A toy brand that sells through its own web shop needs a remote-controlled humanoid toy robot for children of six and up. Children want a companion that seems to walk, swings its arms, shows moods with its eyes, talks, plays tunes and notices a hand or a wall in front of it. They will also pose its head, arms and hands, force its arms the wrong way and carry it by one leg. Parents want ordinary cells from any supermarket, and no set-up.

Each robot travels alone by parcel, and one return eats the margin of several sales. It must therefore arrive working, survive rough hands, and open for repair with a plain screwdriver. It is used indoors on tile, wood and laminate.

| Need | Target or limit |
|---|---|
| Volume | 100,000 sets a year |
| Safety | EN 71-1, EN IEC 62115 |
| Height | 400 mm |
| Width over the arms | at most 260 mm |
| Mass of robot and handset, with cells | at most 1.3 kg |
| Handset, for a child's hand | at most 140 x 70 x 35 mm |
| Speed on a smooth floor | at least 0.15 m/s |
| Power in play | at most 3 W |
| Play on one set of cells | at least 3 h |
| Child's pull without damage | 50 N at an ankle, 30 N at a wrist |
| Control range, facing the robot | 4 m |
| Drop in its parcel | 0.8 m, works afterwards |
| Cost, delivered to the warehouse | at most €15 a set |

## Design

## What "seems to walk" costs

A robot that really steps must stand on one foot. With a budgeted weight of about 9.3 N and legs 46 mm from the middle, that takes 9.3 x 46 = 430 N mm of sideways torque at a hip, then more drives to lift and swing. At least four strong geared actuators do not suit a €15 set.

Fixed legs on wheels are cheapest, but the robot then glides like a statue. I choose the layout between them. Each foot has one driven wheel, and the hips and ankles are passive. When one wheel runs faster than the other, its foot slides ahead and the legs scissor. Two motors give walking, driving and steering.

## Keeping 130 mm soles flat

The hip is 174 mm up and the ankle 37 mm up, so the leg is 137 mm long. A stride of ±12° moves each foot about 28 mm either way. With a rigid ankle, the 80 mm between wheel and toe roller would lift one of them by 80 x sin 12° = 17 mm. An acetal link 18 mm behind each leg's pivots makes a parallelogram, and the sole stays level.

An acetal rocker ties the two hip levers so that the legs swing in opposition. The raised body's weight tries to spread the legs with about 6.3 N x 137 mm x sin 12° = 180 N mm. A torsion spring on each hip, of about 5 N mm per degree and preloaded by 11°, answers it. The pair gives 2 x 5 x 23 = 230 N mm at full stride and 110 N mm with the feet abreast, so lifted legs come together.

## Push from a small motor

I allow a tenth of the weight for rolling, 0.9 N, and 110 / (2 x 137) = 0.4 N for opening the springs: 1.3 N in all. A 130-frame motor gives 0.76 mN m at 6,400 rpm.

Two gear stages, 3.6 x 4, would leave only about 0.5 N at a 30 mm wheel. Three stages, 3.6 x 3.6 x 4 = 51.84, pass about 65%: 0.76 x 51.84 x 0.65 = 26 mN m, or 1.7 N at the tyre. The wheel turns at 123 rpm, which is 0.19 m/s.

The gears are acetal, of module 0.5, in a closed ABS case. The two compound gears turn on 2 mm steel shafts. The 3 mm axle, which carries the last gear, runs in moulded bores, which are cheap; how fast the steel wears the ABS has to be worked out and tested before release. A collar holds the motor's boss at the right distance from the first gear. The tyre is TPE for grip.

## The leg as a handle

A child's 50 N at the ankle puts 50 x 0.137 = 6.8 N m on the hip. Both legs swing on one 5 mm stud through the hip frame. Its section modulus is 12.3 mm³. Plain steel yielding at 400 MPa would bend at 4.9 N m. Class 10.9 at 940 MPa holds 11.5 N m, so the stud is 23MnB4, hardened and tempered. Lock nuts tighten on its shoulders and leave each leg 0.3 mm of end play.

Fore and aft, the thigh's slot meets the link's 5 mm pin at a radius of 18 mm, with 6,800 / 18 = 380 N. Ribs in the pelvis support that pin beside the thigh. If both legs are pushed the same way at once, each ball of the rocker takes 6,800 / 24 = 280 N.

## Arms that borrow the legs' motion

Two more motors could swing the arms. Instead a rod joins each hip lever, at 20 mm, to a shoulder crank of 10 mm, so the arm swings about twice as far as the leg.

A forced arm must not break that chain. A nylon ring with eight 30° teeth, pressed by about 18 N, slips at an estimated 0.09 to 0.17 N m. The rod then sees at most about 170 / 9 = 19 N, with the crank at the end of its swing. The ring slides on two prongs of the shoulder hub.

Neck, elbows, wrists and thumbs are posed by hand. Rubber rings give the friction, and moulded stops end the travel of neck, elbows and wrists. The pivots are trapped between shell halves or screwed, so they need no bearings.

## Cells, eyes and ears

At 3 W and 7.5 V the robot draws 0.4 A. An AA cell gives roughly 1.8 Ah at that current, about 4.5 h; an AAA cell with 0.8 Ah would last about 2 h. Four cells fall to 3.6 V when nearly flat, too little for a 3.3 V regulator behind a guard diode. Five still give 4.5 V. Abreast they need 75 mm, and the pelvis is only about 48 mm wide between the legs, so they lie in the torso's back. The door has two hooks and one captive screw in a brass insert.

Radio would reach round corners, but it adds a module and approvals. Infrared serves the cost aim, and one chest receiver can hear both the handset and the echo of two emitters beside it. Opaque sleeves keep the emitters' direct light out. Twelve blue LEDs, switched singly behind the smoked visor, draw the eyes. A 36 mm speaker sounds through the back.

The handset has two AA cells abreast under its board, and a silicone mat with thirteen keys.

## Eighty mouldings, one main screw

At 100,000 sets a year the shells are injection moulded in ABS with walls of 1.8 or 1.9 mm. Torso, pelvis and upper arms split on their joints' axes, and legs and forearms split across their hinges, so shafts and pivots are trapped as the halves close. Many pieces serve left and right: gears, links, hubs, cranks and discs. One tapping screw, 2.6 x 8, closes every shell and holds the robot's boards, 57 in a set. Blue and orange trims are separate coloured pieces and save painting.

Acetal is kept for pieces that slide. The metal pins are cut or headed wire and standard dowels.

## Wires, assembly and repair

Two wires run down each leg. They enter the thigh 14 mm from the hip axis, so a 12° swing moves them only 3 mm. The port is 8 mm wide and passes a two-way plug. The eye lead goes through the hollow neck, and the arms have no wires.

Gearboxes come first, then shins, thighs and feet. Springs, levers and legs go onto the hip stud, and the pelvis closes round them. The torso's back is the nest for this chassis, the arms and the head. The leads are plugged in and the front closes with six screws from behind. The same six, two of them under the cells, open it for repair. Taking off a leg misses the brief's plain screwdriver, as the hip's sunk lock nuts need a slim 5.5 mm socket spanner. Either that fixing must change or the brand must allow the spanner.

For the parcel drop, nothing heavy hangs on glue. Motors sit in closed cases, cells in a ribbed bay, boards on screws and the speaker under a clamp.

## Check against the brief

- **Volume:** not shown. All shells are moulded, which suits 100,000 sets a year, but cavities, cycle times and assembly hours have to be worked out.
- **Safety standards:** to be tested. The doors need a tool and their screws are captive.
- **Height:** met, 400 mm.
- **Width:** met, about 225 mm with the palms inward and under 245 mm with the wrists turned.
- **Mass:** met; 1,065 g is budgeted, and an estimate from the pieces gives about 1,160 g.
- **Handset:** met, about 126 x 61 x 31 mm over LED, keys and door screw.
- **Speed:** met by calculation on good cells only, and only in driving, 0.19 m/s with both wheels at full speed. The walk's 0.15 m/s has no margin and isn't assured. Walking on one wheel at a time would make about half of 0.19 m/s and miss the target, so the controller has to run the slower wheel at 2 x 0.15 - 0.19 = 0.11 m/s instead of holding it. Each step then takes more than twice as long. Weak cells slow both wheels: at 1.2 V each, one wheel makes about 0.14 m/s at the motor's rated load of 1.7 N, and 0.16 m/s at the 1.3 N reckoned above. The pace on part-used cells has to be measured, and if it misses, the gear ratio or motor must change.
- **Power:** open; the sum lands on the limit without margin, (2 x 0.1 + 0.2) A x 7.5 V = 3.0 W, and is to be tested. If the motors draw more than 0.1 A each, the 0.2 A must shrink. One motor alone takes up to (0.1 + 0.065 + 0.2) A x 7.5 V = 2.7 W with eyes and the 3.3 V supply at its full load. With both motors running, as in the walk, that peak would be 3.5 W, over the limit. Whenever both run, the controller therefore has to hold eyes and 3.3 V supply together to 3 / 7.5 - 2 x 0.1 = 0.2 A, which costs some loudness or brightness on the move. Neither this cap nor the walk's wheel control is in the model yet.
- **Play time:** to be tested; estimate 4.5 h.
- **Pull at the ankle:** the stud holds 11.5 N m against 6.8 N m. The plastic frame, levers and thighs are to be tested.
- **Pull at the wrist:** 30 N x 61 mm = 1.8 N m puts about 260 N on the elbow's stop, to be tested.
- **Control range and parcel drop:** to be tested.
- **Cost:** not costed, so the €15 stays open until tools, pieces, assembly and freight are priced. Two motors, infrared, shared pieces and one main screw size serve it; about eighty different mouldings work against it.

I accept some weak spots. The toe pad and heel skid clear the floor by 2 mm, so carpet stops the robot. Wheels and hips have no position sensors, so it will drift from a straight line. The receiver faces forward and hears poorly from behind. The clutch's slip torque depends on friction and will vary.

design.py (build123d, millimetres) builds the pieces and their assembly, and ends with product, the parts list, where each made piece names the folder of its shop programs. Part 1 of 4:

FILE: design.py
"""Radiocom a toy humanoid that shuffles on a geared wheel in each foot, with its infrared handset."""
import math
from functools import cache

from build123d import *


# Every shell is drawn with its parting face on Z = 0. Side 1 is the half above it, side -1 the half below.
WALL = 1.9
DRAFT = 1.5
PIN_DRAFT = 0.6  # bosses, ribs and wells
PLAY = 0.2  # between moulded pieces that move
GLUE = 0.05  # bond line under a trim
CUT, KEEP = Mode.SUBTRACT, Mode.INTERSECT

# Tapping screws 2.6 in moulded bosses. A screw is listed by its place, and by how far its well reaches into the other half.
PILOT, BOSS, WELL, SEAT = 2.1, 5.5, 5.4, 2.0
PIN, PIN_BORE, PIN_GRIP = 3.0, 3.2, 2.96  # steel pins and axles; a running bore, and one that is pressed on
LEAD_IN = 0.6  # of bores that are met blind

# Legs. Places are (y, z), seen from the robot's left; heights are measured outward from the leg's parting face.
HIP, KNEE, ANKLE = (4, 174), (6, 113), (12, 37)
LEG_X, THIGH_X = 46, 42  # parting faces of shin and foot, and of the thigh
STRIDE = 12  # degrees to each side
LINK_OFFSET = 18  # of the parallel link behind the leg
LINK_TOP, LINK_FOOT = (HIP[0] + LINK_OFFSET, HIP[1]), (ANKLE[0] + LINK_OFFSET, ANKLE[1])
LINK_THICK = 4
LINK_PIN, LINK_PIN_LONG = 5, 100  # through the hip frame; it also stops the stride
LINK_SLEEVE, LINK_SLEEVE_HALF = 8.6, 14  # round the link's top eye; a pocket in the thigh keeps it behind the pin's slot
KNEE_PEGS, KNEE_PEG = [(-2, 119), (17, 117)], 8.5  # they lock the knee straight
TONGUE = (-10, 26, 13)  # top of the shin: front, back, half width
WIRE_PORT, WIRE_PORT_D = (-5, 184.5), 8  # it passes a two-way JST PH plug, 5.8 x 4.5
FOOT_SCREWS = [((-51, 16), 8), ((56, 33), 14)]
SHIN_SCREWS = [((-9, 60), 4), ((-12, 97), 0), ((27, 97), 4)]
THIGH_SCREWS = [((-15, 165), 10), ((-15, 125), 10), ((26, 143), 10)]
COVER_SCREW, COVER_PEG, COVER_SEAT = (0, 143), (4, 186), 24
ANKLE_DISC, KNEE_DISC, ELBOW_CAP, EAR_CAP = 39, 27, 19, 27
ANKLE_FACE, KNEE_FACE, ELBOW_FACE, DISC_SEAT = 32, {1: 30, -1: 20}, 17.5, 0.6
HIP_SEAT, WASHER = 21, 0.5  # of the hip bolt's washers, under the thigh covers
HIP_BOLT, HIP_BOLT_END, M3, M3_FLATS = 5, 5.6, 3, 5.5  # a stud of class 10.9 with two threaded ends
HIP_END_PLAY = 0.3  # of each leg: the nuts tighten on the stud's shoulders and leave it free
HIP_SHOULDER = THIGH_X + HIP_SEAT + HIP_END_PLAY
HIP_FACE, HIP_JOURNAL = 17, 13.4  # the thigh's inner face, and the hip lever's journal
HIP_KEY, HIP_KEY_LONG, HIP_SOCKET = 11.5, 15, 18.4  # the lever's hexagon, and the thigh's boss round it
GROUND = 2  # under the roller's pad and the heel skid; it runs on smooth floors
HEEL_SKID = [(55.5, 8), (57.6, GROUND), (60.4, GROUND), (62.5, 8)]  # catches the robot when it rocks back
ROLLER_PAD = [(-55, 6), (-52, GROUND), (-27, GROUND), (-27, 12), (-55, 12)]  # its front slopes

# Foot drive, in the gearbox's frame: the axle is the origin, and the motor lies toward -X
WHEEL, ROLLER = (42, 15), (-38, 7)
WHEEL_D, RIM_D, WHEEL_WIDE, ROLLER_D, ROLLER_WIDE = 30, 25, 10, 14, 24
GEARBOX_AT = -5
MODULE, PINION_TEETH, GEAR_TEETH, OUTPUT_TEETH, SHIFT, BACKLASH = 0.5, 10, 36, 40, 0.4, 0.06
STAGE = MODULE * (PINION_TEETH + GEAR_TEETH) / 2 + BACKLASH
SECOND_X = -(MODULE * (PINION_TEETH + OUTPUT_TEETH) / 2 + BACKLASH)
FIRST_X, MOTOR_X = SECOND_X - STAGE, SECOND_X - 2 * STAGE
RATIO = (GEAR_TEETH / PINION_TEETH) ** 2 * OUTPUT_TEETH / PINION_TEETH
CASE_FLOOR, CASE_TOP, CASE_WALL, CASE_HALF = 8.4, 24.6, 1.5, 11
FIRST_Z, GEAR_STEP, GEAR_WIDE, PINION_WIDE = 11.2, 3.5, 2.5, 4
CASE_SCREWS, CASE_PEG = [(-52, 0), (15, 0)], 4.2
AXLE = (-10, 28)
AXLE_PROFILE = [(0, AXLE[0]), (1.2, AXLE[0]), (PIN / 2, AXLE[0] + 0.3), (PIN / 2, AXLE[1] - 0.3), (1.2, AXLE[1]), (0, AXLE[1])]
MOTOR_D, MOTOR_FLATS, MOTOR_LONG, MOTOR_BOSS, COLLAR_THICK = 20.1, 15.1, 25, 6.15, 1.5

# Pelvis and linkage
BELT_Z, WAIST_Z = 203, 213.5
WAIST = (27, {1: 28, -1: 13})  # the neck that the torso grips: half width, and depth to front and back
PELVIS_SCREWS = [((0, 208.1), 24)]
FRAME_HALF, FRAME_PEG_Z, FRAME_ENDS, FRAME_PEG, FRAME_PEG_D = 11, 188, (-30.5, 28), 3, 6
LEVER_X, FORK, LEVER_ARM, LEVER_RISE, CRANK_ARM = (13, 16.8), 24, 20, 12, 10
LEVER_END = (-LEVER_ARM * math.cos(math.radians(LEVER_RISE)), LEVER_ARM * math.sin(math.radians(LEVER_RISE)))
ROCKER_Z, ROCKER_ARM, ROCKER_HUB = HIP[1] + FORK, 15, 18
ROCKER_THICK, ROCKER_POST, ROCKER_SCREW, BALL = 3.8, 10, 3, 8
# A torsion spring on each hip axis. Its legs press outward on two pegs of the frame and two of the lever, so a stride either way winds it tighter.
COIL_WIRE, COIL_R, COIL_TURNS, COIL_PITCH, COIL_LEG, COIL_PRELOAD = 1.3, 5.4, 2.5, 1.5, 18, 11
COIL_X, COIL_ARBOR, COIL_PEG, COIL_PEG_Z = 5.2, 8.5, 4, {"lever": 9, "frame": 16}
FRAME_WEB, COIL_PEG_GAP = 2, 0.5  # the pegs end so near the frame's web and the lever's plate that the spring's legs can't pass their tips
EYE, PEG, ROD_THICK, ROD_WIDE, ROD_RIB, ROD_X = 9, 5.4, 3, 6, (2, 3), (9.7, 20.2)  # the ribbed rod buckles at 110 N, and the clutch lets 20 N through

# Shoulders and arms
SHOULDER_X, SHOULDER_Z = 70, 297
ARM_PITCH, ARM_SPREAD, ELBOW_BEND = 11, 14, 28
UPPER_ARM, FOREARM = 46, 61
SOCKET_X, SOCKET_D, HUB_D = 52, 52, 14
HUB_END, CRANK_X, JOURNAL_X, CLUTCH_X, SPRING_X = 23.2, 23.5, 27.6, 31.5, (37, 47.5)  # along the shoulder axis
HUB_FLANGE, HUB_THRUST = SOCKET_X + 2.7, SPRING_X[1] + 2.2  # its flanges' faces, inside the arm and inside the torso
HUB_SHAFT, HUB_SQUARE, CRANK_THICK = 10.5, 12, 3.8
CLUTCH_D, CLUTCH_TEETH, TOOTH_HIGH, TOOTH_FLANK = 16, 8, 1.1, 30  # it slips at 0.09 to 0.17 N m, for a friction of 0.1 to 0.3
PRONG_WIDE, PRONG_R, RING_FLANGE = 5.6, (8.4, 10.5), (23, 2.5)  # the hub's two prongs, and the clutch ring's flange that slides on them
CLUTCH_SPRING = (14, 1, SPRING_X[1] - SPRING_X[0], 24)
ELBOW_R, ELBOW_HALF, ELBOW_RANGE = 12.5, 5.5, 80
ELBOW_LUG, ELBOW_SQUEEZE = 4, 0.45  # half width of the stop lug; the ring's squeeze, of which the fork's play takes 0.1
UPPER_SCREWS, FOREARM_SCREWS = [((1, -23), 4), ((12, -7), 4)], [((0, 0), 0), ((8, -44), 4)]
WRIST_D, WRIST_RING_Y, RING_CORD, RING_SQUEEZE = 12, 9, 2, 0.3  # friction ring
THUMB_PIVOT, THUMB_FACE, THUMB_THICK, HAND_HALF = (-6.5, -9.8), 11.2, 6, 13.6
THUMB_PEG, THUMB_WEB, THUMB_CORD = 4, 2, 1.5
FINGER_PITCH, THUMB_RANGE = 6.6, (-25, 19)
SHOULDER_RANGE = (-99, 119)  # on the clutch, until the arm meets the hood
HAND = [(7.6, -0.4, 0.5), (9.6, -19.3, 6), (0, -33.5, 5), (-21.5, -36, 1.5), (-22, -31, 1.5), (-5, -27, 2), (0, -19, 2), (-11.5, -13, 2), (-11.5, -0.2, 0.5)]  # outward, along the arm, radius
ROD_ENDS = [(HIP[0] + LEVER_END[0], HIP[1] + LEVER_END[1]), (CRANK_ARM * math.cos(math.radians(ARM_PITCH)), SHOULDER_Z - CRANK_ARM * math.sin(math.radians(ARM_PITCH)))]
ROD_LONG = math.dist(*ROD_ENDS)

# Torso. Places are (x, z), seen from the front; heights are measured from the seam.
BACK = 38  # the flat of the back
TORSO_SCREWS = [((k * x, z), meet) for x, z, meet in ((30, 229, 22), (42.5, 280, 18), (34, 319, 10)) for k in (1, -1)]
# Plugs on the boards, in each board's own frame: middle, and the way its pins run
MAIN_PLUGS = {"battery": (-22, 0, 90), "speaker": (22, 0, 90), "left motor": (-8, -17, 0), "right motor": (8, -17, 0), "chest": (7.5, 17, 0), "eyes": (-7.5, 17, 0)}
CHEST_LEAD, EYE_LEAD, KEY_LEADS = (0, 2), (12, -9), {"cells": (0, 20, 2), "emitter": (-11, 44, 2.5)}
BUTTON_FLANGE, TACT_HIGH, TACT_HEAD = 46.4, 7.3, 2.4
BUTTON_Z, BUTTON_D, BUTTON_TRAVEL, PORT_Z, PORT_PITCH, PORT_D = 274, 16, 0.3, 299, 10, 8
PORT_MOUTH = 50.5  # the sleeves stand out of the chest panel as rims
DOME_D, DOME_LONG, EMITTER_TIP, RECEIVER_TIP = 5, 8.6, 49, 52.5  # the receiver's lens stands clear of its sleeve, and the emitters lie sunk in theirs
PORTS = {-PORT_PITCH: EMITTER_TIP, 0: RECEIVER_TIP, PORT_PITCH: EMITTER_TIP}
PANEL_SCREWS = [((10, 249), 41), ((-10, 249), 41), ((0, 311), 35.5)]
BOARD, BOARD_CORNER = 1.6, 3
MAIN_BOARD, MAIN_AT, MAIN_SCREWS = (52, 43), (243.5, 35), [(19, 17), (-19, 17), (19, -17), (-19, -17)]  # size, centre and height, holes
CHEST_BOARD, CHEST_AT, CHEST_SCREWS = (36, 38), (286, 36), [(13, 0), (-13, 0)]
CELL_D, CELL_LONG, CELL_PITCH, BAY_LONG, BAY_DEEP, BAY_Z = 14.3, 50.3, 15, 54.2, 15, 249.5  # AA cells, IEC R6, 49.2 to 50.5 long
DOOR_SCREW, DOOR_HOOK_X, DOOR_TOP, DOOR_THICK, DOOR_BOSS = (0, 218.4), 22, 285, 1.6, 7
CAPTIVE_D, CAPTIVE_LONG, CLIP, INSERT, INSERT_SUNK = 2.5, 8, (1.9, 4.5, 0.5), (3.5, 4), 1  # a door's screw is captive, to EN IEC 62115: its DIN 6799 clip and its brass insert
SPEAKER_Z, SPEAKER_D, SPEAKER_SEAT, SPEAKER_THICK, SPEAKER_LEDGE, CLAMP_X = 298, 36, 30, 5, 1.5, 22.2
SPEAKER_PAD, CLAMP_AT = (16, 2), SPEAKER_THICK + 1.4  # the clamp squeezes the foam by 30%
SWITCH_AT, SWITCH_SEAT, SWITCH_HOLES, SWITCH_TRAVEL = (36, 301), 29, 15, 3
CONTACT, CONTACT_WIDE, CONTACT_EDGES, TAB = 0.25, 10, (-7.65, 7.3), (3, 4)  # battery contacts, from the cell's axis
LEAF_ROOT, LEAF_WINDOW, LEAF_WIDE, LEAF_RADIUS, LEAF_LONG, LEAF_ANGLE, LEAF_FREE = -6.4, (6, 3), 4, 1.2, 8.2, 11.8, 10

# Head
COLLAR_Z, CHIN_Z, EAR_Z, EAR_X = 328, 331, 360, 40
NECK_D, NECK_SQUARE, NECK_RING_Z, NECK_RANGE, NECK_LUG = 20, 20, 318.5, 30, 16.5
HELMET_SCREWS = [((29.5, 347), 0), ((-29.5, 347), 0), ((0, 388), 11)]
EYE_Z, EYE_X, DOT_PITCH, DOT_D = 360.5, 12, 4.3, 2.2
DOTS = [(k * EYE_X + i * DOT_PITCH, EYE_Z + j * DOT_PITCH) for k in (1, -1) for i, j in ((-1, 1), (0, 1), (-1, 0), (0, 0), (1, 0), (1, -1))]
LENS_AT = 25.5
EYE_BOARD, EYE_AT, EYE_SCREWS = (44, 26), (EYE_Z, 23), [(0, 8), (0, -8)]

# Handset
HANDSET, HANDSET_R, HANDSET_HIGH, HANDSET_WALL = (60, 120), 10, {1: 9, -1: 16}, 1.8
FACEPLATE, FILM, MAT, KEY_PROUD = (54, 86), 0.3, 1.6, 2
KEY_WEB, KEY_TRAVEL, PILL = (1.5, 0.55), 0.5, (4, 0.5)
KEY_BOARD_HOLES = [(x, y) for x in (22, -22) for y in (51, -51)]
HANDSET_SCREWS = [(p, 0) for p in KEY_BOARD_HOLES]
HANDSET_BAY_Y, HANDSET_DOOR_SCREW, HANDSET_HOOK_X, HANDSET_DOOR_TOP = -18, (0, -50), 9, 17
KEY_BOARD, KEY_BOARD_Z = (54, 112), HANDSET_HIGH[1] - HANDSET_WALL - MAT - BOARD
EMITTER_X, LAMP_AT = 11, (-14.5, 48.5)
KEY_EDGE, ROUND_KEYS = 23.2, [(25.3, 7), (-17.6, 6.4), (-34.8, 6.4)]
KEYS = [(k * x, y) for x, y in ((16, 33.9), (16, 16.7), (12.7, 0), (17, -17.6), (17, -34.8)) for k in (-1, 1)] + [(0, y) for y, _ in ROUND_KEYS]
BOARD_PROPS = [(k * 22.5, y) for k in (1, -1) for y in (-26.2, 8.5, 42)]

# Skins. A facets row is: place along the link, its two edges, its height, then width and height of each bevel.
SHOE = [(-61, 10, 22, 15, 4, 5, 7, 9), (-59, 6.5, 29, 20, 4, 5, 11, 13), (-54, 4.6, 35, 24.5, 3, 4, 16, 17), (-44, 4, 39, 29.5, 3, 3, 20, 20), (-28, 3.5, 38, 33.5, 3, 3, 20, 18), (-6, 3.5, 37, 35.5, 3, 3, 22, 14),
        (20, 3.5, 42, 36.5, 3, 3, 27, 8), (45, 3.5, 48, 36, 3, 3, 29, 7), (61, 3.5, 47, 32, 3, 3, 27, 7), (69, 6, 41, 22, 4, 5, 20, 7)]
INSTEP = [(22, -43, 46, 28, 26, 16, 10, 8), (38, -33, 46, 26.5, 24, 15, 10, 8), (49, -24.5, 46, 25, 18, 13, 10, 8)]
HEEL = [(30, 14, 63, 28, 6, 4, 14, 12), (50, 17, 59, 28.5, 6, 4, 14, 12), (66, 29, 51, 27, 5, 4, 9, 9)]
FOOT_MOUTH = [(42, -20.5, 35, 21.8, 13, 11, 9, 8), (52, -22.3, 38, 22, 13, 11, 9, 8), (72, -27, 49.8, 23.4, 14, 11, 9, 7)]
SHIN = [(26, -17, 30, 20, 13, 11, 10, 9), (52, -18, 32, 20.8, 14, 11, 10, 9), (82, -18, 42, 23.5, 15, 13, 11, 8), (95, -18, 40, 22, 14, 10, 11, 8), (105, -16, 33, 17, 9, 6, 7, 6)]
KNEE_PAD = [(83, -19.5, 0, 11, 4, 3, 4, 3), (100, -22, 0, 18.5, 4, 3.5, 4, 3), (104, -20, 0, 18, 4, 3.5, 4, 3)]
THIGH = {1: [(109, -14, 29, 24, 8, 6, 7, 5), (120, -23, 30, 27.5, 11, 8, 8, 7), (146, -24, 35, 29.5, 12, 8, 9, 7), (174, -23, 31, 27.5, 11, 8, 10, 8),
             (186, -20, 28, 26, 10, 8, 11, 9), (195, -13, 21, 23.5, 8, 8, 9, 8), (200.5, -4, 12, 19, 5, 6, 5, 6)],
         -1: [(109, -14, 29, 16, 6, 4, 7, 4), (120, -23, 30, 18.5, 9, 4, 8, 5), (146, -24, 35, 17, 10, 4, 10, 5), (174, -23, 31, 15, 7, 4, 8, 4),
              (186, -20, 28, 15, 6, 4, 7, 4), (195, -13, 21, 15, 5, 4, 5, 4), (200.5, -4, 12, 14, 4, 4, 4, 4)]}
UPPER = [(-32.8, -16, 16, 15, 8, 8, 8, 8), (-18, -16.5, 19, 19.5, 10, 10, 11, 11), (0, -14, 22, 22.5, 8, 9, 13, 13), (12, -10, 18, 19, 7, 8, 11, 11), (21, -4, 8, 10, 4, 5, 5, 5)]
FORE = [(-FOREARM, -17, 16, 15, 7, 7, 8, 8), (-52, -18.5, 17, 16.5, 8, 8, 9, 9), (-48, -21, 19.5, 19, 10, 10, 11, 11), (-34, -22.5, 21, 20, 11, 11, 12, 12),
        (-19, -17, 18.5, 18, 9, 9, 9, 9), (-7, -10, 11.5, 14.5, 5, 5, 5, 5)]
TORSO = {1: [(WAIST_Z, (45, 0), (43.5, 24), (39, 38), (29, 46.5), (0, 47.5)), (243, (49, 0), (47.5, 24), (42, 39), (30, 48), (0, 49)), (247, (51, 0), (49.5, 25), (43.5, 40), (30.5, 48.3), (0, 49.2)),
             (275, (53, 0), (51.5, 25), (45, 40), (31, 49.5), (0, 50.5)), (300, (54.5, 0), (53, 25), (46, 38), (31, 47), (0, 48.3)), (316, (53, 0), (52, 18), (45, 30), (31, 39.5), (0, 41)),
             (326, (48.5, 0), (47.5, 12), (42, 22), (30, 28), (0, 29)), (332.5, (40, 0), (39.6, 5), (36.5, 9.5), (28, 11), (0, 11.5))],
         -1: [(WAIST_Z, (45, 0), (44.3, 20), (43.7, 33), (40, BACK), (0, BACK)), (243, (49, 0), (48, 20), (46.5, 32), (41, BACK), (0, BACK)), (247, (51, 0), (50, 20), (48, 32), (41.5, BACK), (0, BACK)),
              (275, (53, 0), (52, 20), (49.5, 32), (42, BACK), (0, BACK)), (300, (54.5, 0), (53.5, 20), (50, 32), (42, BACK), (0, BACK)), (316, (53, 0), (52, 18), (48, 29), (39, 36), (0, 36.5)),
              (326, (48.5, 0), (47.7, 16), (44, 25), (34, 30), (0, 30.5)), (332.5, (40, 0), (39.5, 9), (36.5, 16), (28, 18.5), (0, 19))]}
PELVIS = {1: [(165, (22, 0), (21, 17), (12, 25), (0, 26)), (176, (24, 0), (23, 25), (14, 34), (0, 35)), (209, (24.5, 0), (23.3, 33), (18, 40), (0, 41))],
          -1: [(165, (22, 0), (21.3, 18), (14, 24), (0, 25)), (176, (24, 0), (23.2, 23), (16, 28), (0, 29)), (209, (24.5, 0), (23.7, 24), (18, 28.5), (0, 29.5))]}
BELT = {1: [(BELT_Z, (40, 0), (39, 24), (34, 37), (25, 43), (0, 44)), (WAIST_Z - PLAY, (42, 0), (41, 25), (36, 39), (26, 46), (0, 47))],
        -1: [(BELT_Z, (40, 0), (39.3, 18), (37.5, 27), (30, 31), (0, 31.5)), (WAIST_Z - PLAY, (42, 0), (41.3, 18), (39.5, 28), (31, 32), (0, 32.5))]}
HELMET = [(25, CHIN_Z), (33.5, 337.5), (38, 348), (39, 360), (37.3, 373), (31, 385.5), (20, 393.8), (7, 397)]
NAPE = [(361, -34, 34, 42, 12, 18, 12, 18), (365, -35.5, 35.5, 46, 12, 19, 12, 19), (373, -34.5, 34.5, 45, 12, 19, 12, 19), (378, -31, 31, 38, 11, 16, 11, 16)]

# Outlines of trims, seen along the pull of the shell that they lie on, but the thigh insert from the front
FOOT_TRIM = [(-57.5, 39), (-57.5, 29), (-52, 23), (-41, 19.5), (-15, 18), (12, 13), (47, 16), (50, 24), (43, 34), (36, 29), (28, 19.5), (12, 15.8), (-3, 19.5), (-14, 22.5), (-34, 27.5), (-43, 34), (-45, 44)]
THIGH_COVER = [(-17, 163), (-6, 136), (6, 137), (24, 160), (24, 182), (12, 193), (-4, 193), (-16, 182)]
THIGH_INSERT = [(7, 136), (10, 165), (10, 205)]
CHEST_PANEL = [(30, 239), (31, 287), (39, 299.5), (35, 316.5)]
STRIPS = {"chest": [(31.3, 240), (34.8, 240), (46, 296), (40.8, 300.5), (32.2, 286.5)], "shoulder": [(44.3, 304.5), (53, 304.5), (53, 335), (46.4, 335), (46.6, 321), (45.2, 314)],
          "collar": [(34.5, 321.5), (39, 321.5), (38.4, 336), (33.9, 336)]}
STRIP_ENDS = {"chest": 20, "shoulder": 10, "collar": 12.5}  # they end short of the seam, where the mould could not form their seats
SHOULDER_EDGE = [(37, 299), (25.8, 312), (20, 320), (13, 324.4), (13, 345), (70, 345), (70, 299)]  # the outer edge of the shoulder strip, seen from the side
VISOR = [(25, 339, 7), (25.5, 376, 7), (12, 380, 40), (-12, 380, 40), (-25.5, 376, 7), (-25, 339, 7), (-12, 336.8, 40), (12, 336.8, 40)]
TEMPLE_X, TEMPLE_Z, TEMPLE_END = 25.9, (347.5, 370), 19.9

# Relief moulded into the shells
RELIEF = 0.8
CALF = [(-2, 96), (1, 83), (-2, 73), (5, 62), (12, 59.5), (21, 69), (32, 82), (22, 96)]
FOREARM_PANEL = [(-14.5, -50), (-12.5, -39), (-7, -29.5), (1.5, -24), (10, -25), (14, -34), (14, -50)]
# Seen from the side, from the seam outward
FLANK_PANEL = [(-3, 247.5, 0), (34, 248.5), (27.5, 263), (23.5, 269.5), (18, 272), (-3, 272.6, 0)]
SHOULDER_PLATE = [(-3, -11, 0), (8, -10), (10, -3), (9.3, 3), (5.5, 12), (-3, 15.5, 0)]
VENT_Z, VENT_DEEP = (262.8, 266.4), 19  # under each armpit; it runs out to the seam, which the mould needs
SCALLOP = [(-25, 17.5), (-33, 12.8)]  # the flat above the elbow: along the arm, and height
KNUCKLE_Y, FINGER_RIVET = (-18.2, -17.2), (-3, -29.5, 3.4)  # the line across the hand; a dummy pivot: outward, along the arm, across


# ---------------------------------------------------------------- modelling aids
def tan(degrees):
    return math.tan(math.radians(degrees))


def polar(radius, degrees, centre=(0, 0)):
    return (centre[0] + radius * math.cos(math.radians(degrees)), centre[1] + radius * math.sin(math.radians(degrees)))


def both(points):
    """An outline that is symmetric about Y, from its right half."""
    return [*points, *((-x, y) for x, y in reversed(points) if x)]


def facets(y, x0, x1, high, a0, b0, a1, b1, lean=3):
    """A row: the half section at y, x0 to x1 wide, with its corners bevelled a wide and b high."""
    return y, [(x0, 0), (x0 + (high - b0) * tan(lean), high - b0), (x0 + a0, high), (x1 - a1, high), (x1 - (high - b1) * tan(lean), high - b1), (x1, 0)]


def arch(y, *points):
    """A row that is symmetric, from the points of its right half."""
    return y, both(points)[::-1]


def moved_in(net, i, j, inset):
    """Point j of row i, moved so that all facets round it move inward by inset."""
    normals = [(net[a + 1][b + 1] - net[a][b]).cross(net[a + 1][b] - net[a][b + 1]).normalized()
               for a in (i - 1, i) for b in (j - 1, j) if 0 <= a < len(net) - 1 and 0 <= b < len(net[0]) - 1]
    free = Vector(1, 0 < i < len(net) - 1, 0 < j < len(net[0]) - 1)
    move = Vector(0, inset * ((i == 0) - (i == len(net) - 1)), 0)
    for _ in range(12):
        pull = sum((n * (-inset - n.dot(move)) for n in normals), Vector()) / len(normals)
        move += Vector(pull.X * free.X, pull.Y * free.Y, pull.Z * free.Z)
    return net[i][j] + move


def section(corners, blend):
    """A half section through its corners, each blended over that length; without a blend, one flowing curve."""
    poles = [corners[0]]
    for before, corner, after in zip(corners, corners[1:], corners[2:]):
        ends = [corner + (p - corner) * min(blend / (p - corner).length, 0.36) for p in (before, after)]
        poles += [ends[0], corner, ends[1]] if blend else [corner]
    poles.append(corners[-1])
    spans = len(poles) - 2
    return Wire([Edge.make_bspline(poles, [0, 0, *range(spans + 1), spans, spans], 2), Edge.make_line(poles[-1], poles[0])])


def evened(net):
    """Rows at even steps, on curves that pass through the given rows and never overshoot them."""
    if len(net) == 2:
        return net
    steps = [max((b[j] - a[j]).length for j in (0, -1)) for a, b in zip(net, net[1:])]
    rates = [[(q - p) / h for p, q in zip(a, b)] for a, b, h in zip(net, net[1:], steps)]
    slopes = [rates[0], *([Vector(*(2 * u * v / (u + v) if u * v > 1e-12 else 0 for u, v in zip(p, q))) for p, q in zip(a, b)] for a, b in zip(rates, rates[1:])), rates[-1]]
    out, count = [], 2 * len(net)
    for i in range(count):
        s, k = i * sum(steps) / (count - 1), 0
        while k < len(steps) - 1 and s > steps[k]:
            s, k = s - steps[k], k + 1
        t, h = s / steps[k], steps[k]
        out.append([a * ((1 + 2 * t) * (1 - t) ** 2) + p * (t * (1 - t) ** 2 * h) + b * (t * t * (3 - 2 * t)) + q * (t * t * (t - 1) * h)
                    for a, b, p, q in zip(net[k], net[k + 1], slopes[k], slopes[k + 1])])
    return out


def skin(rows, side=1, inset=0.0, blend=0, creases=(), past=1.0):
    """Half a body, lofted along Y through rows and creased at the rows named. It reaches past the parting face, and its ends have draft."""
    net = [[Vector(x, y, z) for x, z in points] for y, points in rows]
    net = [[moved_in(net, i, j, inset) for j in range(len(row))] for i, row in enumerate(net)]
    middle, half, level = (rows[-1][0] + rows[0][0]) / 2, (rows[-1][0] - rows[0][0]) / 2, -(past + inset / 4)

    def wire(row):
        ends = [row[a] + (row[b] - row[a]) * (level / row[b].Z) for a, b in ((0, 1), (-1, -2))]
        return section([Vector(p.X, p.Y - (p.Y - middle) / half * p.Z * tan(DRAFT), p.Z * side) for p in (ends[0], *row[1:-1], ends[1])], blend)

    stops = [0, *(k for k, row in enumerate(rows) if row[0] in creases), len(rows) - 1]
    runs = [[wire(row) for row in evened(net[a:b + 1])] for a, b in zip(stops, stops[1:])]
    flanks = [max((f for f in Solid.make_loft(run, ruled=len(run) == 2).faces() if len(f.edges()) == 4), key=lambda f: f.position_at(0.5, 0.5).Z * side) for run in runs]
    caps = [runs[0][0], runs[-1][-1]]
    rim = [e for f in flanks for e in f.edges() if abs((e @ 0.5).Z - level * side) < 1e-3]
    floor = Face(Wire([*rim, *(w.edges().filter_by(GeomType.LINE)[0] for w in caps)]))
    return Solid(Shell([*flanks, floor, *map(Face, caps)])).fix()


def outline(points, radius=0, grow=0.0, z=0.0):
    """A closed outline at height z, grown all round, with its corners rounded; a point may bring its own radius."""
    corners = [Vector(p[0], p[1], z) for p in points]
    turn = math.copysign(1, sum(a.cross(b).Z for a, b in zip(corners, corners[1:] + corners[:1])))
    pieces = []
    for k, corner in enumerate(corners):
        a, b = (corner - corners[k - 1]).normalized(), (corners[(k + 1) % len(corners)] - corner).normalized()
        out_a, out_b = (Vector(d.Y, -d.X) * turn for d in (a, b))
        mitre, convex = (out_a + out_b) / (1 + a.dot(b)), math.copysign(1, a.cross(b).Z * turn)
        r = points[k][2] if len(points[k]) > 2 else radius
        r = max(r + grow * convex, 0.1) if r else 0
        centre = corner + mitre * (grow - r * convex)
        pieces.append([centre + d * r * convex for d in (out_a, mitre.normalized(), out_b)])
    edges = []
    for piece, following in zip(pieces, pieces[1:] + pieces[:1]):
        edges += [Edge.make_three_point_arc(*piece)] if (piece[0] - piece[2]).length > 1e-6 else []
        edges.append(Edge.make_line(piece[2], following[0]))
    return Wire(edges)


def prism(points, z0, z1, radius=0, draft=0.0, grow=0.0):
    """An outline extruded from z0 to z1; it narrows on the way by the draft."""
    start = outline(points, radius, grow, z0)
    if not draft:
        return Solid.extrude(Face(start), (0, 0, z1 - z0))
    return Solid.make_loft([start, outline(points, radius, grow - abs(z1 - z0) * tan(draft), z1)], ruled=True)


def box(x0, x1, y0, y1, z0, z1, radius=0, draft=0.0, grow=0.0):
    return prism([(x0, y0), (x1, y0), (x1, y1), (x0, y1)], z0, z1, radius, draft, grow)


def post(at, d, z0, z1, draft=0.0):
    """A round post, d across at z0, that narrows toward z1 by the draft."""
    plane, high = Plane((*at, z0), x_dir=(0.6, 0.8, 0), z_dir=(0, 0, z1 - z0)), abs(z1 - z0)
    return Solid.make_cone(d / 2, d / 2 - high * tan(draft), high, plane) if draft else Solid.make_cylinder(d / 2, high, plane)


def turned(profile, at=(0, 0), along="Z", side=1):
    """A profile of (radius, height) revolved about an axis through at. Along X or Y the axis lies in the parting face, and the seam on the far side."""
    axis, seam = {"X": ((1, 0, 0), (0, 0, -side)), "Y": ((0, 1, 0), (0, 0, -side)), "Z": ((0, 0, side), (0.6, 0.8, 0))}[along]
    points = [Vector(*at) + Vector(seam) * r + Vector(axis) * h for r, h in profile]
    return Solid.revolve(Face(Wire.make_polygon(points)), 360, Axis((*at, 0), axis))


def waisted(at, d, middle, draft=PIN_DRAFT):
    """The bore of two tapered core pins that meet at that height, d across."""
    return turned([(0, middle - 30), (d / 2 + 30 * tan(draft), middle - 30), (d / 2, middle), (d / 2 + 30 * tan(draft), middle + 30), (0, middle + 30)], at)


def rod(d, a, b, at=(0, 0), along="X", side=1):
    return turned([(0, a), (d / 2, a), (d / 2, b), (0, b)], at, along, side)


def barrel(at, radius, high, bevel, side, inset=0.0, past=2.5):
    """A drum on the parting face with a bevelled edge."""
    r, h, b = radius - inset, high - inset, bevel - 0.6 * inset
    return turned([(0, -past - inset / 4), (r + (h - b + past) * tan(DRAFT), -past - inset / 4), (r, h - b), (r - b, h), (0, h)], at, "Z", side)


def beyond(side, z=0.0):
    """All that lies on the other side of the parting face."""
    return box(-500, 500, -500, 500, z, z - 200 * side)


def union(*solids):
    return solids[0].fuse(*solids[1:]) if solids[1:] else solids[0]


def boss(at, side, tip=0.0, bore=PILOT, d=BOSS, seat=0.0, ledge=0.25, lead=0.25):
    """A tube that stands on the shell's inside and ends at tip above the parting face, with a lead-in. A seat is straight and ends on a ledge; the rest has draft."""
    r, lean = bore / 2, 60 * tan(PIN_DRAFT)
    deep = [(r - ledge - lean, tip + 60), (r - ledge, tip + seat), (r, tip + seat)] if seat else [(r - lean, tip + 60)]
    return turned([(r + lead, tip), (d / 2 - 0.2, tip), (d / 2, tip + 0.2), (d / 2 + lean, tip + 60), *deep, (r, tip + lead)], at, "Z", side)


def peg(at, d, z0, z1, lead=LEAD_IN):
    """A drafted peg, d across at its root z0, with a chamfered tip."""
    back = math.copysign(lead, z1 - z0)
    r = d / 2 - abs(z1 - z0 - back) * tan(PIN_DRAFT)
    return turned([(0, z0), (d / 2, z0), (r, z1 - back), (r - lead, z1), (0, z1)], at)


def funnel(at, bore, mouth, way, lead=LEAD_IN):
    """The lead-in of a bore that runs from its mouth along Z, or against it if way is -1."""
    return turned([(0, mouth - way * 0.1), (bore / 2 + lead + 0.1, mouth - way * 0.1), (bore / 2 - 0.3, mouth + way * (lead + 0.3)), (0, mouth + way * (lead + 0.3))], at)


def pillar(at, side, tip=0.0):
    """The body of a screw well. It meets a boss at tip, and its skirt centres that boss."""
    r = WELL / 2 + 1.4
    return turned([(1.4, tip), (BOSS / 2 + 0.08, tip), (BOSS / 2 + 0.25, tip - 1.2), (r, tip - 1.2), (r + 80 * tan(PIN_DRAFT), tip + 80), (0, tip + 80), (0, tip + SEAT + 1), (1.4, tip + SEAT + 1)], at, "Z", side)


def rib(x0, x1, y0, y1, side, tip=0.0):
    return box(x0, x1, y0, y1, tip * side, (tip + 60) * side, draft=-PIN_DRAFT)


def screwed(screws, side, entered):
    """Screw wells in the half that the screws enter, and bosses in the other."""
    return [pillar(p, side, -meet) if entered else boss(p, side, meet) for p, meet in screws]


def wells(screws, side):
    return [post(p, WELL, (SEAT - meet) * side, (85 - meet) * side, -PIN_DRAFT) for p, meet in screws]


def hollow(form, room, side, inside):
    """The half shell between form and room, with all that stands inside it."""
    over = [f & beyond(side) for f in inside if min(v.Z * side for v in f.vertices()) < -0.01]
    return union(form.cut(beyond(side)).cut(room.cut(*inside)), *over)


def overlay(form, region, proud, sunk=0.0):
    """A trim that follows a form within a region, standing proud of it and sunk into it."""
    return (region & form(-proud)).cut(form(sunk - GLUE))


def revolved(*profile):
    with BuildPart() as part:
        with BuildSketch(Plane.XZ):
            Polygon(*profile, align=None)
        revolve(axis=Axis.Z)
    return part.part


def mirrored(shape, about=Plane.XY):
    with BuildPart() as other:
        add(shape)
        mirror(about=about, mode=Mode.REPLACE)
    return other.part


# ---------------------------------------------------------------- feet
def faceted(rows):
    return [facets(*row) for row in rows]


def arched(rows):
    return [arch(*row) for row in rows]


def disc_seat(at, d, face, side, inset=0.0):
    """The shallow recess that locates a blue disc."""
    return post(at, d + 0.2 + 2 * inset, (face - DISC_SEAT - inset) * side, 60 * side, -DRAFT)


@cache
def shoe(inset=0.0, side=1):
    return skin([facets(*row, lean=4) for row in SHOE], side, inset, 12).mirror(Plane((0, 0, 0), z_dir=(1, -1, 0)))


@cache
def foot_form(inset=0.0):
    skid = prism(ROLLER_PAD, -3 - inset / 4, 18.4 - inset, draft=DRAFT, grow=-inset)
    return union(shoe(inset), skin(faceted(INSTEP), 1, inset, 4, (37,), 1.6), skin(faceted(HEEL), 1, inset, 8, (), 2.2), skid,
                 barrel(ANKLE, ANKLE_DISC / 2 + 1.4, ANKLE_FACE, 0.8 + 0.6 * inset, 1, inset, 3.6)).cut(disc_seat(ANKLE, ANKLE_DISC, ANKLE_FACE, 1, inset))


def foot_notches(outer):
    """The mouth for the shin, and the windows for roller, wheel, motor and gear case."""
    below = lambda y0, y1, high: box(y0, y1, -2, 8, -1, high, draft=DRAFT)
    drive = [below(-4.5, 53, 22)] if outer else [below(29, 55, 11.5), below(-3, 15.5, 24.5)]
    return [skin(faceted(FOOT_MOUTH), 1, 0, 4, (52,), 5), below(ROLLER[0] - 7.6, ROLLER[0] + 7.6, ROLLER_WIDE / 2 + 0.8), *drive]


@cache
def foot_half(outer):
    """Drawn above the parting face. The three pins are pressed into the outer half, and the inner half finds them by its lead-ins."""
    pins = [(ANKLE, 21.2, 7, 4), (LINK_FOOT, LINK_THICK / 2 + PLAY, 9, 4), (ROLLER, ROLLER_WIDE / 2 + 0.7, 6.4, 3.5)]
    bore, lead = (PIN_GRIP, 0.3) if outer else (PIN_BORE, LEAD_IN)
    inside = [*screwed(FOOT_SCREWS, 1, not outer), *(boss(at, 1, tip, bore, d, seat, lead=lead) for at, tip, d, seat in pins)]
    if outer:  # the gearbox lies between these sockets
        inside += [boss((WHEEL[0] + x, WHEEL[1]), 1, GEARBOX_AT + CASE_TOP + CASE_WALL + GLUE, BOSS + 0.15, 8.6, 3) for x in (0, MOTOR_X)]
    else:
        inside += [boss(WHEEL, 1, WHEEL_WIDE / 2 + 0.6 - GEARBOX_AT, PIN_BORE, 6.4, 5.5, lead=lead),
                   boss((WHEEL[0] + CASE_SCREWS[0][0], WHEEL[1]), 1, WALL - GEARBOX_AT - CASE_FLOOR, CASE_PEG + 0.15, 7.6, 3.3, lead=lead)]
    with BuildPart() as foot:
        add(hollow(foot_form().fuse(prism(HEEL_SKID, -0.5, 14, draft=PIN_DRAFT)), foot_form(WALL), 1, inside))
        add(foot_notches(outer), mode=CUT)
        add(trim_seat(), mode=CUT)
        if not outer:
            add(wells(FOOT_SCREWS, 1), mode=CUT)
    return foot.part


@cache
def trim_seat():
    return prism(FOOT_TRIM, -0.5, 50, 2, grow=0.1).cut(shoe(0.65))


def make_left_foot_outer():
    return foot_half(True)


def make_left_foot_inner():
    return mirrored(foot_half(False))


def make_right_foot_outer():
    return mirrored(foot_half(True))


def make_right_foot_inner():
    return foot_half(False)


@cache
def make_foot_trim_left():
    with BuildPart() as trim:
        add(overlay(shoe, prism(FOOT_TRIM, 0, 50, 2), 0.6, 0.6))
        add(disc_seat(ANKLE, ANKLE_DISC + 3.2, 20, 1), mode=CUT)
    return trim.part


def make_foot_trim_right():
    return mirrored(make_foot_trim_left())


def disc(d, high, flat, slot=0, ring=0, hub=0):
    """A hollow blue disc: a bevel up to a flat face, with a sunk ring and a coin slot, or a dish round a hub."""
    under = high - (2.5 if ring else 1.8)
    with BuildPart() as cap:
        with BuildSketch(Plane.XZ):
            groove = [(ring + 2, high), (ring + 1.2, high - 1.2), (hub + 1 if hub else ring + 0.2, high - 1.2), (hub or ring - 0.4, high)] if ring else []
            Polygon((d / 2 - 1.6, 0), (d / 2, 0), (d / 2, 1.4), (flat / 2, high), *groove, (0, high), (0, under), (flat / 2 - 0.6, under), align=None)
        revolve(axis=Axis.Z)
        if slot:
            with BuildSketch(Plane.XY.offset(high)):
                SlotOverall(slot, slot / 5, rotation=90)
            extrude(amount=-1, mode=CUT)
    return cap.part


def make_ankle_disc_outer():
    return disc(ANKLE_DISC, 4.6, 30, 17, 10.5)


def make_ankle_disc_inner():
    return disc(ANKLE_DISC, 4, 31, 0, 10.5, 5.5)


def make_knee_disc_outer():
    return disc(KNEE_DISC, 4.6, 20.5, 11, 7)


def make_knee_disc_inner():
    """Its bevel is cut in eight facets."""
    d, high = knee_disc_d(-1), 4.6
    with BuildPart() as cap:
        add(revolved((d / 2 - 1.8, 0), (d / 2, 0), (d / 2 - 0.1, high), (0, high), (0, high - 1.8), (6.6, high - 1.8)))
        with BuildSketch():
            RegularPolygon(d / 2 + 1.2, 8, major_radius=False, rotation=22.5)
        extrude(amount=high, taper=52, mode=KEEP)
    return cap.part


def make_elbow_cap():
    return disc(ELBOW_CAP, 3.6, 15)


# ---------------------------------------------------------------- shins and thighs
@cache
def shin_form(inset=0.0):
    tongue = prism([(TONGUE[0], 98), (TONGUE[1], 98), (TONGUE[1], 119), (15, 129), (TONGUE[0] + 2, 129), (TONGUE[0], 119)], -2.2 - inset / 4, TONGUE[2] - inset, 3, 1, -inset)
    return union(skin(faceted(SHIN), 1, inset, 4, (52, 82)), skin(faceted(KNEE_PAD), 1, inset, 2.5, (100,), 1.6), tongue)


def shin_notches():
    """Its open lower end, which leaves an ear round the ankle pin, and the way out for link and wires."""
    y, z = ANKLE
    return [prism([(-30, 20), (45, 20), (45, 49.5), (y + 12, 46.5), (y + 5, z - 5.5), (y - 6, z - 5.5), (-30, 43)], -1, 30, draft=1), box(7, 24, 118, 135, -1, 9, draft=1),
            box(24, 45, 40, 60, -1, LINK_THICK / 2 + 0.5, draft=1)]


@cache
def shin_half(outer):
    inside = [*screwed(SHIN_SCREWS, 1, not outer), post(ANKLE, 7, 16, 30, -DRAFT), rib(13, 20, 105, 106.6, 1, LINK_THICK / 2 + PLAY)]  # the rib guides the link
    with BuildPart() as shin:
        calf = prism(CALF, 12, 30, 3, DRAFT) & skin(faceted(SHIN), 1, -RELIEF, 4, (52, 82))
        add(hollow(shin_form().fuse(calf), shin_form(WALL), 1, inside))
        add(shin_notches(), mode=CUT)
        add(post(ANKLE, PIN_BORE, 14, 30), mode=CUT)
        add([post(p, KNEE_PEG + 0.25, 10, 20) for p in KNEE_PEGS], mode=CUT)
        if not outer:
            add(wells(SHIN_SCREWS, 1), mode=CUT)
    return shin.part


def make_left_shin_outer():
    return shin_half(True)


def make_left_shin_inner():
    return mirrored(shin_half(False))


def make_right_shin_outer():
    return mirrored(shin_half(True))


def make_right_shin_inner():
    return shin_half(False)


@cache
def thigh_skin(inset=0.0, side=1):
    return skin(faceted(THIGH[side]), 1, inset, 4, (120,))


def knee_disc_d(side):
    return KNEE_DISC if side > 0 else KNEE_DISC - 3


@cache
def thigh_form(side, inset=0.0):
    """Side 1 is the outer half, -1 the inner; both are drawn above the parting face."""
    drums = [barrel(KNEE, knee_disc_d(side) / 2 + 1.4, KNEE_FACE[side], 0.8 + 0.6 * inset, 1, inset)]
    if side < 0:
        drums.append(barrel(HIP, 19, HIP_FACE, 1 + 0.6 * inset, 1, inset))
    return union(thigh_skin(inset, side), *drums).cut(disc_seat(KNEE, knee_disc_d(side), KNEE_FACE[side], 1, inset))


def thigh_notches(side):
    """Room for the shin's tongue and for its shoulders below the knee."""
    shift = (LEG_X - THIGH_X) * side
    return [box(TONGUE[0] - 0.5, TONGUE[1] + 0.5, 100, 112, -1, TONGUE[2] + shift + PLAY, draft=0.5),
            prism([(-20, 90), (35, 90), (35, 106), (-20, 106)], -1.5, 21 + shift, draft=1)]


def link_slot(wide, z0, z1, draft):
    """The arc that the link's pin sweeps in the thigh; its ends stop the stride."""
    with BuildPart() as slot:
        with BuildSketch(Plane.XY.offset(z0)):
            SlotArc(Edge.make_three_point_arc(*(polar(LINK_OFFSET, a * (STRIDE - 0.3), HIP) for a in (-1, 0, 1))), wide)
        extrude(amount=z1 - z0, taper=draft)
    return slot.part


def hexagon(at, flats, z0, z1, draft=PIN_DRAFT):
    return prism([polar(flats / 2 / math.cos(math.pi / 6), 60 * k, at) for k in range(6)], z0, z1, draft=draft)


def cover_cup(grow=0.0):
    return post(COVER_SCREW, WELL + 2.8 + 2 * grow, COVER_SEAT - min(grow, 0.5) * (grow > 0.2), 40, -DRAFT)


@cache
def thigh_half(side):
    shift = (LEG_X - THIGH_X) * side
    key_end, pocket = HIP_FACE - HIP_KEY_LONG, LINK_SLEEVE_HALF + shift + PLAY
    inside = [*screwed(THIGH_SCREWS, 1, side < 0), *(boss(p, 1, TONGUE[2] + shift - 3, KNEE_PEG - 3.2, KNEE_PEG) for p in KNEE_PEGS),
              rib(15, 22, 160, 161.6, 1, shift + LINK_THICK / 2 + PLAY)]  # the rib guides the link
    if side > 0:
        inside += [post(HIP, 12.2, HIP_SEAT - 3, 40, -DRAFT), post(COVER_SCREW, 11.6, COVER_SEAT - 1.7, 40, -DRAFT), post(COVER_SCREW, BOSS, 16.5, 24, -DRAFT)]
    else:
        inside += [post(HIP, HIP_SOCKET, key_end, 30, -PIN_DRAFT), link_slot(LINK_SLEEVE + 4, 18, pocket - 4, PIN_DRAFT)]
    with BuildPart() as thigh:
        add(hollow(thigh_form(side), thigh_form(side, WALL), 1, inside))
        add(thigh_notches(side), mode=CUT)
        if side > 0:
            add([post(HIP, HIP_BOLT + PLAY, 17, 40), funnel(HIP, HIP_BOLT + PLAY, HIP_SEAT - 3, 1), post(COVER_SCREW, PILOT, 15, 30), post(COVER_PEG, 3.1, 20, 40)], mode=CUT)
            add([post(HIP, 8.6, HIP_SEAT, 40, -DRAFT), cover_cup(0.15)], mode=CUT)
        else:
            add(wells(THIGH_SCREWS, 1), mode=CUT)
            add([hexagon(HIP, HIP_KEY + 0.15, HIP_FACE + 1, key_end - 1), post(WIRE_PORT, WIRE_PORT_D, 10, 20)], mode=CUT)
            add(hexagon(HIP, HIP_KEY + 1, HIP_FACE + 0.1, HIP_FACE - 0.6, 45), mode=CUT)
            add([link_slot(LINK_PIN + 0.36, 9, 18, PIN_DRAFT), link_slot(LINK_SLEEVE + 0.5, pocket - 5, pocket, PIN_DRAFT)], mode=CUT)
    return thigh.part


def make_left_thigh_outer():
    return thigh_half(1)


def make_left_thigh_inner():
    return mirrored(thigh_half(-1))


def make_right_thigh_outer():
    return mirrored(thigh_half(1))


def make_right_thigh_inner():
    return thigh_half(-1)


@cache
def make_left_thigh_cover():
    with BuildPart() as cover:
        add(overlay(thigh_skin, prism(THIGH_COVER, 10, 40, 4), 1.6))
        add([cover_cup() & thigh_skin(-0.8), post(COVER_PEG, 3, 24, 30) & thigh_skin(-0.8)])
        add([post(COVER_SCREW, WELL, COVER_SEAT + 1.4, 40, -DRAFT), post(COVER_SCREW, 2.8, 20, 30)], mode=CUT)
    return cover.part


def make_right_thigh_cover():
    return mirrored(make_left_thigh_cover())


FACING = Plane((0, 0, 0), x_dir=(0, 0, 1), z_dir=(-1, 0, 0))  # the front of a limb


def make_thigh_insert():
    with BuildPart() as insert:
        add(overlay(thigh_skin, FACING * prism([(0, THIGH_INSERT[0][1], 0), *THIGH_INSERT, (0, THIGH_INSERT[-1][1], 0)], 9, 30, 2), 2.4))
        mirror(about=Plane.XY)
    return insert.part


def make_leg_link():
    """With the leg it forms a parallelogram, which keeps the sole level"""
    spine = [(*LINK_FOOT, 3.2), (16.3, 92, 5.3), (16.2, 150, 5), (*LINK_TOP, 3.6)]  # y, z and half width; bowed forward to pass the knee
    with BuildPart() as link:
        with BuildSketch():
            Polygon(*((y + half, z) for y, z, half in spine), *((y - half, z) for y, z, half in spine[::-1]), align=None)
            with Locations(LINK_FOOT):
                Circle(PIN / 2 + 2.3)
                Circle(PIN_BORE / 2, mode=CUT)
        extrude(amount=LINK_THICK / 2, both=True)
        add([peg(LINK_TOP, LINK_SLEEVE, 0, k * LINK_SLEEVE_HALF, 0.3) for k in (1, -1)])
        add(waisted(LINK_TOP, LINK_PIN + PLAY, 0), mode=CUT)
        add([funnel(LINK_TOP, LINK_PIN + 0.5, k * LINK_SLEEVE_HALF, -k) for k in (1, -1)], mode=CUT)
        add([funnel(LINK_FOOT, PIN_BORE, k * LINK_THICK / 2, -k, 0.4) for k in (1, -1)], mode=CUT)
    return link.part


def make_hip_bolt():
    """Both legs swing on it. Its middle is knurled into the hip frame, and each end is threaded M3 up to a shoulder."""
    tip = HIP_SHOULDER + HIP_BOLT_END
    half = [(HIP_BOLT / 2, HIP_SHOULDER), (M3 / 2, HIP_SHOULDER), (M3 / 2, tip - 0.4), (1.1, tip), (0, tip)]
    return revolved(*((r, -z) for r, z in half[::-1]), *half)


def link_pin_profile():
    r, half = LINK_PIN / 2, LINK_PIN_LONG / 2
    return [(0, -half), (r - 0.8, -half), (r, 0.8 - half), (r, half - 0.8), (r - 0.8, half), (0, half)]


def make_link_top_pin():
    """Its middle is knurled into the hip frame."""
    return revolved(*link_pin_profile())


# ---------------------------------------------------------------- foot drive
def gear(teeth, shift, z0, z1):
    """An involute spur gear of 20 degrees, with a tooth on +X."""
    pitch = MODULE * teeth / 2
    base, tip, root = pitch * math.cos(math.radians(20)), pitch + MODULE * (0.97 + shift * 0.8), pitch - MODULE * (1.25 - shift)
    involute = lambda r: math.tan(a := math.acos(min(base / r, 1))) - a
    half = lambda r: math.degrees((math.pi / 2 + 2 * shift * tan(20) - 0.03) / teeth + involute(pitch) - involute(r))
    radii = [root + (tip - root) * k / 3 for k in range(4)]
    edges = []
    for k in range(teeth):
        up, down = ([polar(r, 360 * k / teeth + way * half(r)) for r in radii[::-way]] for way in (-1, 1))
        edges += [Edge.make_spline(up), Edge.make_line(up[-1], down[0]), Edge.make_spline(down), Edge.make_line(down[-1], polar(root, 360 * (k + 1) / teeth - half(root)))]
    return Solid.extrude(Face(Wire(edges)), (0, 0, z1 - z0)).translate((0, 0, z0))


def make_motor_pinion():
    with BuildPart() as pinion:
        add(gear(PINION_TEETH, SHIFT, 0, PINION_WIDE))
        Hole(1.96 / 2)
    return pinion.part


def make_compound_gear():
    with BuildPart() as wheel:
        add([gear(GEAR_TEETH, -SHIFT, 0, GEAR_WIDE), gear(PINION_TEETH, SHIFT, GEAR_WIDE, GEAR_WIDE + GEAR_STEP + 0.6), post((0, 0), 4, 0, -0.5)])
        Hole(2.12 / 2)
    return wheel.part

def make_output_gear():
    with BuildPart() as wheel:
        add([gear(OUTPUT_TEETH, -SHIFT, 0, 3), post((0, 0), 5.6, 0, -3), post((0, 0), 5.6, 3, 3.6)])
        Hole(PIN_GRIP / 2)
    return wheel.part


def case_outline(z0, z1, grow, draft=0.0):
    return box(MOTOR_X - 10.6, CASE_HALF, -CASE_HALF, CASE_HALF, z0, z1, 10, draft, grow)


def motor_room(grow=0.0):
    """The motor's pocket, with its flats and a groove for the terminals."""
    x, flat = MOTOR_X, MOTOR_FLATS / 2 + 0.05
    corners = [(flat, 6.9, 1), (3, 10.1, 6), (-3, 10.1, 6), (-flat, 6.9, 1), (-flat, 5.9, 0), (-9.1, 4.4, 0)]
    return prism([(x + u, v, r) for u, v, r in corners] + [(x + u, -v, r) for u, v, r in corners[::-1]], CASE_FLOOR - MOTOR_LONG - 0.1 - grow, CASE_FLOOR + 1 - 2 * grow / 1.5, draft=-PIN_DRAFT, grow=grow + 0.25)


def wire_window():
    return box(MOTOR_X - 14, MOTOR_X - 6.6, -3.5, 3.5, CASE_FLOOR - MOTOR_LONG + 5, -25, draft=-DRAFT)


def make_gear_case():
    bottom = CASE_FLOOR - WALL
    with BuildPart() as case:
        add([case_outline(CASE_TOP, bottom, CASE_WALL, PIN_DRAFT), motor_room(1.4)])
        add([post(p, 6.4, CASE_TOP, bottom + 0.05, PIN_DRAFT) for p in CASE_SCREWS])
        add([box(x, x - math.copysign(4.5, x), -1.2, 1.2, CASE_TOP, bottom + 0.1, draft=PIN_DRAFT) for x, _ in CASE_SCREWS])
        add(post(CASE_SCREWS[0], CASE_PEG + 0.05, bottom + 1, bottom - 3, PIN_DRAFT))
        add([case_outline(CASE_TOP, CASE_FLOOR, 0, PIN_DRAFT), motor_room()], mode=CUT)
        add([post((FIRST_X, 0), 4.2, CASE_FLOOR, FIRST_Z - 0.7), post((SECOND_X, 0), 4.1, CASE_FLOOR, FIRST_Z + GEAR_STEP - 0.7, PIN_DRAFT), post((0, 0), 5.8, CASE_FLOOR, FIRST_Z + 2 * GEAR_STEP - 3.2, PIN_DRAFT)])
        add([post((x, 0), 2.02, CASE_FLOOR, 20, -0.5) for x in (FIRST_X, SECOND_X)], mode=CUT)
        add([waisted((0, 0), PIN_BORE - 0.05, CASE_FLOOR - WALL / 2), post((MOTOR_X, 0), 10.15, -25, 0), *(post(p, PILOT, CASE_TOP, CASE_FLOOR - 1, PIN_DRAFT) for p in CASE_SCREWS)], mode=CUT)
        add(wire_window(), mode=CUT)
    return case.part


def make_gear_lid():
    top, stack = CASE_TOP + CASE_WALL, GEAR_WIDE + GEAR_STEP + 0.8
    with BuildPart() as lid:
        add([case_outline(CASE_TOP, top, CASE_WALL), *(box(x + math.copysign(3.2, x), x - math.copysign(6, x), -3.2, 3.2, CASE_TOP, top, 3) for x, _ in CASE_SCREWS)])
        add(case_outline(CASE_TOP, CASE_TOP - 1.2, -0.1).cut(case_outline(CASE_TOP, CASE_TOP - 1.2, -1.3)))  # the lip that centres it
        add([post((x, 0), BOSS, top, top + 2.6) for x in (0, MOTOR_X)])
        add([post((FIRST_X, 0), 4.6, CASE_TOP, FIRST_Z + stack, PIN_DRAFT), post((SECOND_X, 0), 4.6, CASE_TOP, FIRST_Z + GEAR_STEP + stack, PIN_DRAFT), post((0, 0), 5.8, CASE_TOP, FIRST_Z + 2 * GEAR_STEP + 3.8)])
        add([post((MOTOR_X - 2.5, y), 3.4, CASE_TOP, CASE_FLOOR + COLLAR_THICK + 0.05, PIN_DRAFT) for y in (6, -6)])  # they hold collar and motor down
        add([*(post((x, 0), 2.02, CASE_TOP, 10, -0.5) for x in (FIRST_X, SECOND_X)), waisted((0, 0), PIN_BORE - 0.05, CASE_TOP), post((MOTOR_X, 0), 3, 20, top + 1.2), *(post(p, 2.8, 20, 30) for p in CASE_SCREWS)], mode=CUT)
    return lid.part


def make_motor_collar():
    """It holds the motor's front boss at the gears' distance from the first gear's post."""
    with BuildPart() as collar:
        add(case_outline(CASE_FLOOR, CASE_FLOOR + COLLAR_THICK, -0.3) & box(-60, FIRST_X + 4.5, -20, 20, 0, 20))
        add([post((MOTOR_X, 0), MOTOR_BOSS + 0.08, 0, 20), post((FIRST_X, 0), 4.28, 0, 20)], mode=CUT)
    return collar.part


def make_axle():
    """Knurled under the wheel and under the output gear."""
    return revolved(*AXLE_PROFILE)


def spool(d, wide, bore, hub, flare=0.0, rim=1.6):
    """A rim and a hub on a middle web, drafted both ways."""
    lean = wide / 2 * tan(1)
    with BuildPart() as wheel:
        with BuildSketch(Plane.XZ):
            Polygon((bore / 2, 0), (d / 2, 0), (d / 2 - lean * 0.6, wide / 2), (d / 2 - rim, wide / 2), (d / 2 - rim - lean, 1), (hub / 2 + lean, 1),
                    (hub / 2, wide / 2 + 0.4), (bore / 2 + flare + 0.3, wide / 2 + 0.4), (bore / 2 + flare, wide / 2 + 0.1), align=None)
            mirror(about=Plane.XZ)
        revolve(axis=Axis.Z)
    return wheel.part


def make_wheel():
    return spool(RIM_D, WHEEL_WIDE, PIN_GRIP, 7)


def make_roller():
    return spool(ROLLER_D, ROLLER_WIDE, PIN_BORE - 0.08, 6, 0.11)


def make_tyre():
    with BuildPart() as tyre:
        Cylinder(WHEEL_D / 2, WHEEL_WIDE)
        fillet(tyre.edges().filter_by(GeomType.CIRCLE), 1)
        Hole(RIM_D / 2 - 0.35)
    return tyre.part


def make_motor():
    """A 130-frame motor; its front face is Z = 0."""
    with BuildPart() as motor:
        with BuildSketch():
            Circle(MOTOR_D / 2)
            Rectangle(MOTOR_D + 1, MOTOR_FLATS, mode=KEEP)
        extrude(amount=-MOTOR_LONG)
        add([post((0, 0), MOTOR_BOSS, 0, 1.7), post((0, 0), 10, -MOTOR_LONG, -MOTOR_LONG - 2.3), box(-4.25, 4.25, 7, MOTOR_FLATS / 2 + 1.4, -MOTOR_LONG, 5 - MOTOR_LONG)])
        add(post((0, 0), 2.06, 2, -26), mode=CUT)
    return motor.part


def make_motor_shaft():
    with BuildPart() as shaft:
        add(post((0, 0), 2, 10, -25.9))
    return shaft.part


# ---------------------------------------------------------------- pelvis
@cache
def pelvis_skin(inset=0.0, side=1):
    return skin(arched(PELVIS[side]), side, inset, 4, (176,))


@cache
def pelvis_form(side, inset=0.0):
    half, deep = WAIST[0], WAIST[1][side]
    neck = box(-half, half, BELT_Z + 4, WAIST_Z + 4, -2.2 * side - inset * side / 4, (deep - inset) * side, draft=DRAFT, grow=-inset)
    return union(pelvis_skin(inset, side), skin(arched(BELT[side]), side, inset, 6, (), 1.6), neck)


def pelvis_notches(side):
    """The open waist, the journals of the hip levers and, in the back, the slots for the link pin."""
    notches = [box(-WAIST[0] + 2.6, WAIST[0] - 2.6, WAIST_Z + 0.5, 230, -side, (WAIST[1][side] - 2.6) * side, draft=DRAFT), rod(HIP_JOURNAL + PLAY, -30, 30, (0, HIP[1]), "X", side)]
    if side < 0:
        return [*notches, box(-30, 30, HIP[1] - LINK_PIN / 2 - 0.27, HIP[1] + LINK_PIN / 2 + 0.27, 1, -LINK_OFFSET - LINK_PIN / 2 - 0.1, draft=PIN_DRAFT)]
    return [*notches, box(-30, 30, WIRE_PORT[1] - 2.4, WIRE_PORT[1] + 3.5, -1, HIP[0] - WIRE_PORT[0] + 5, draft=DRAFT)]
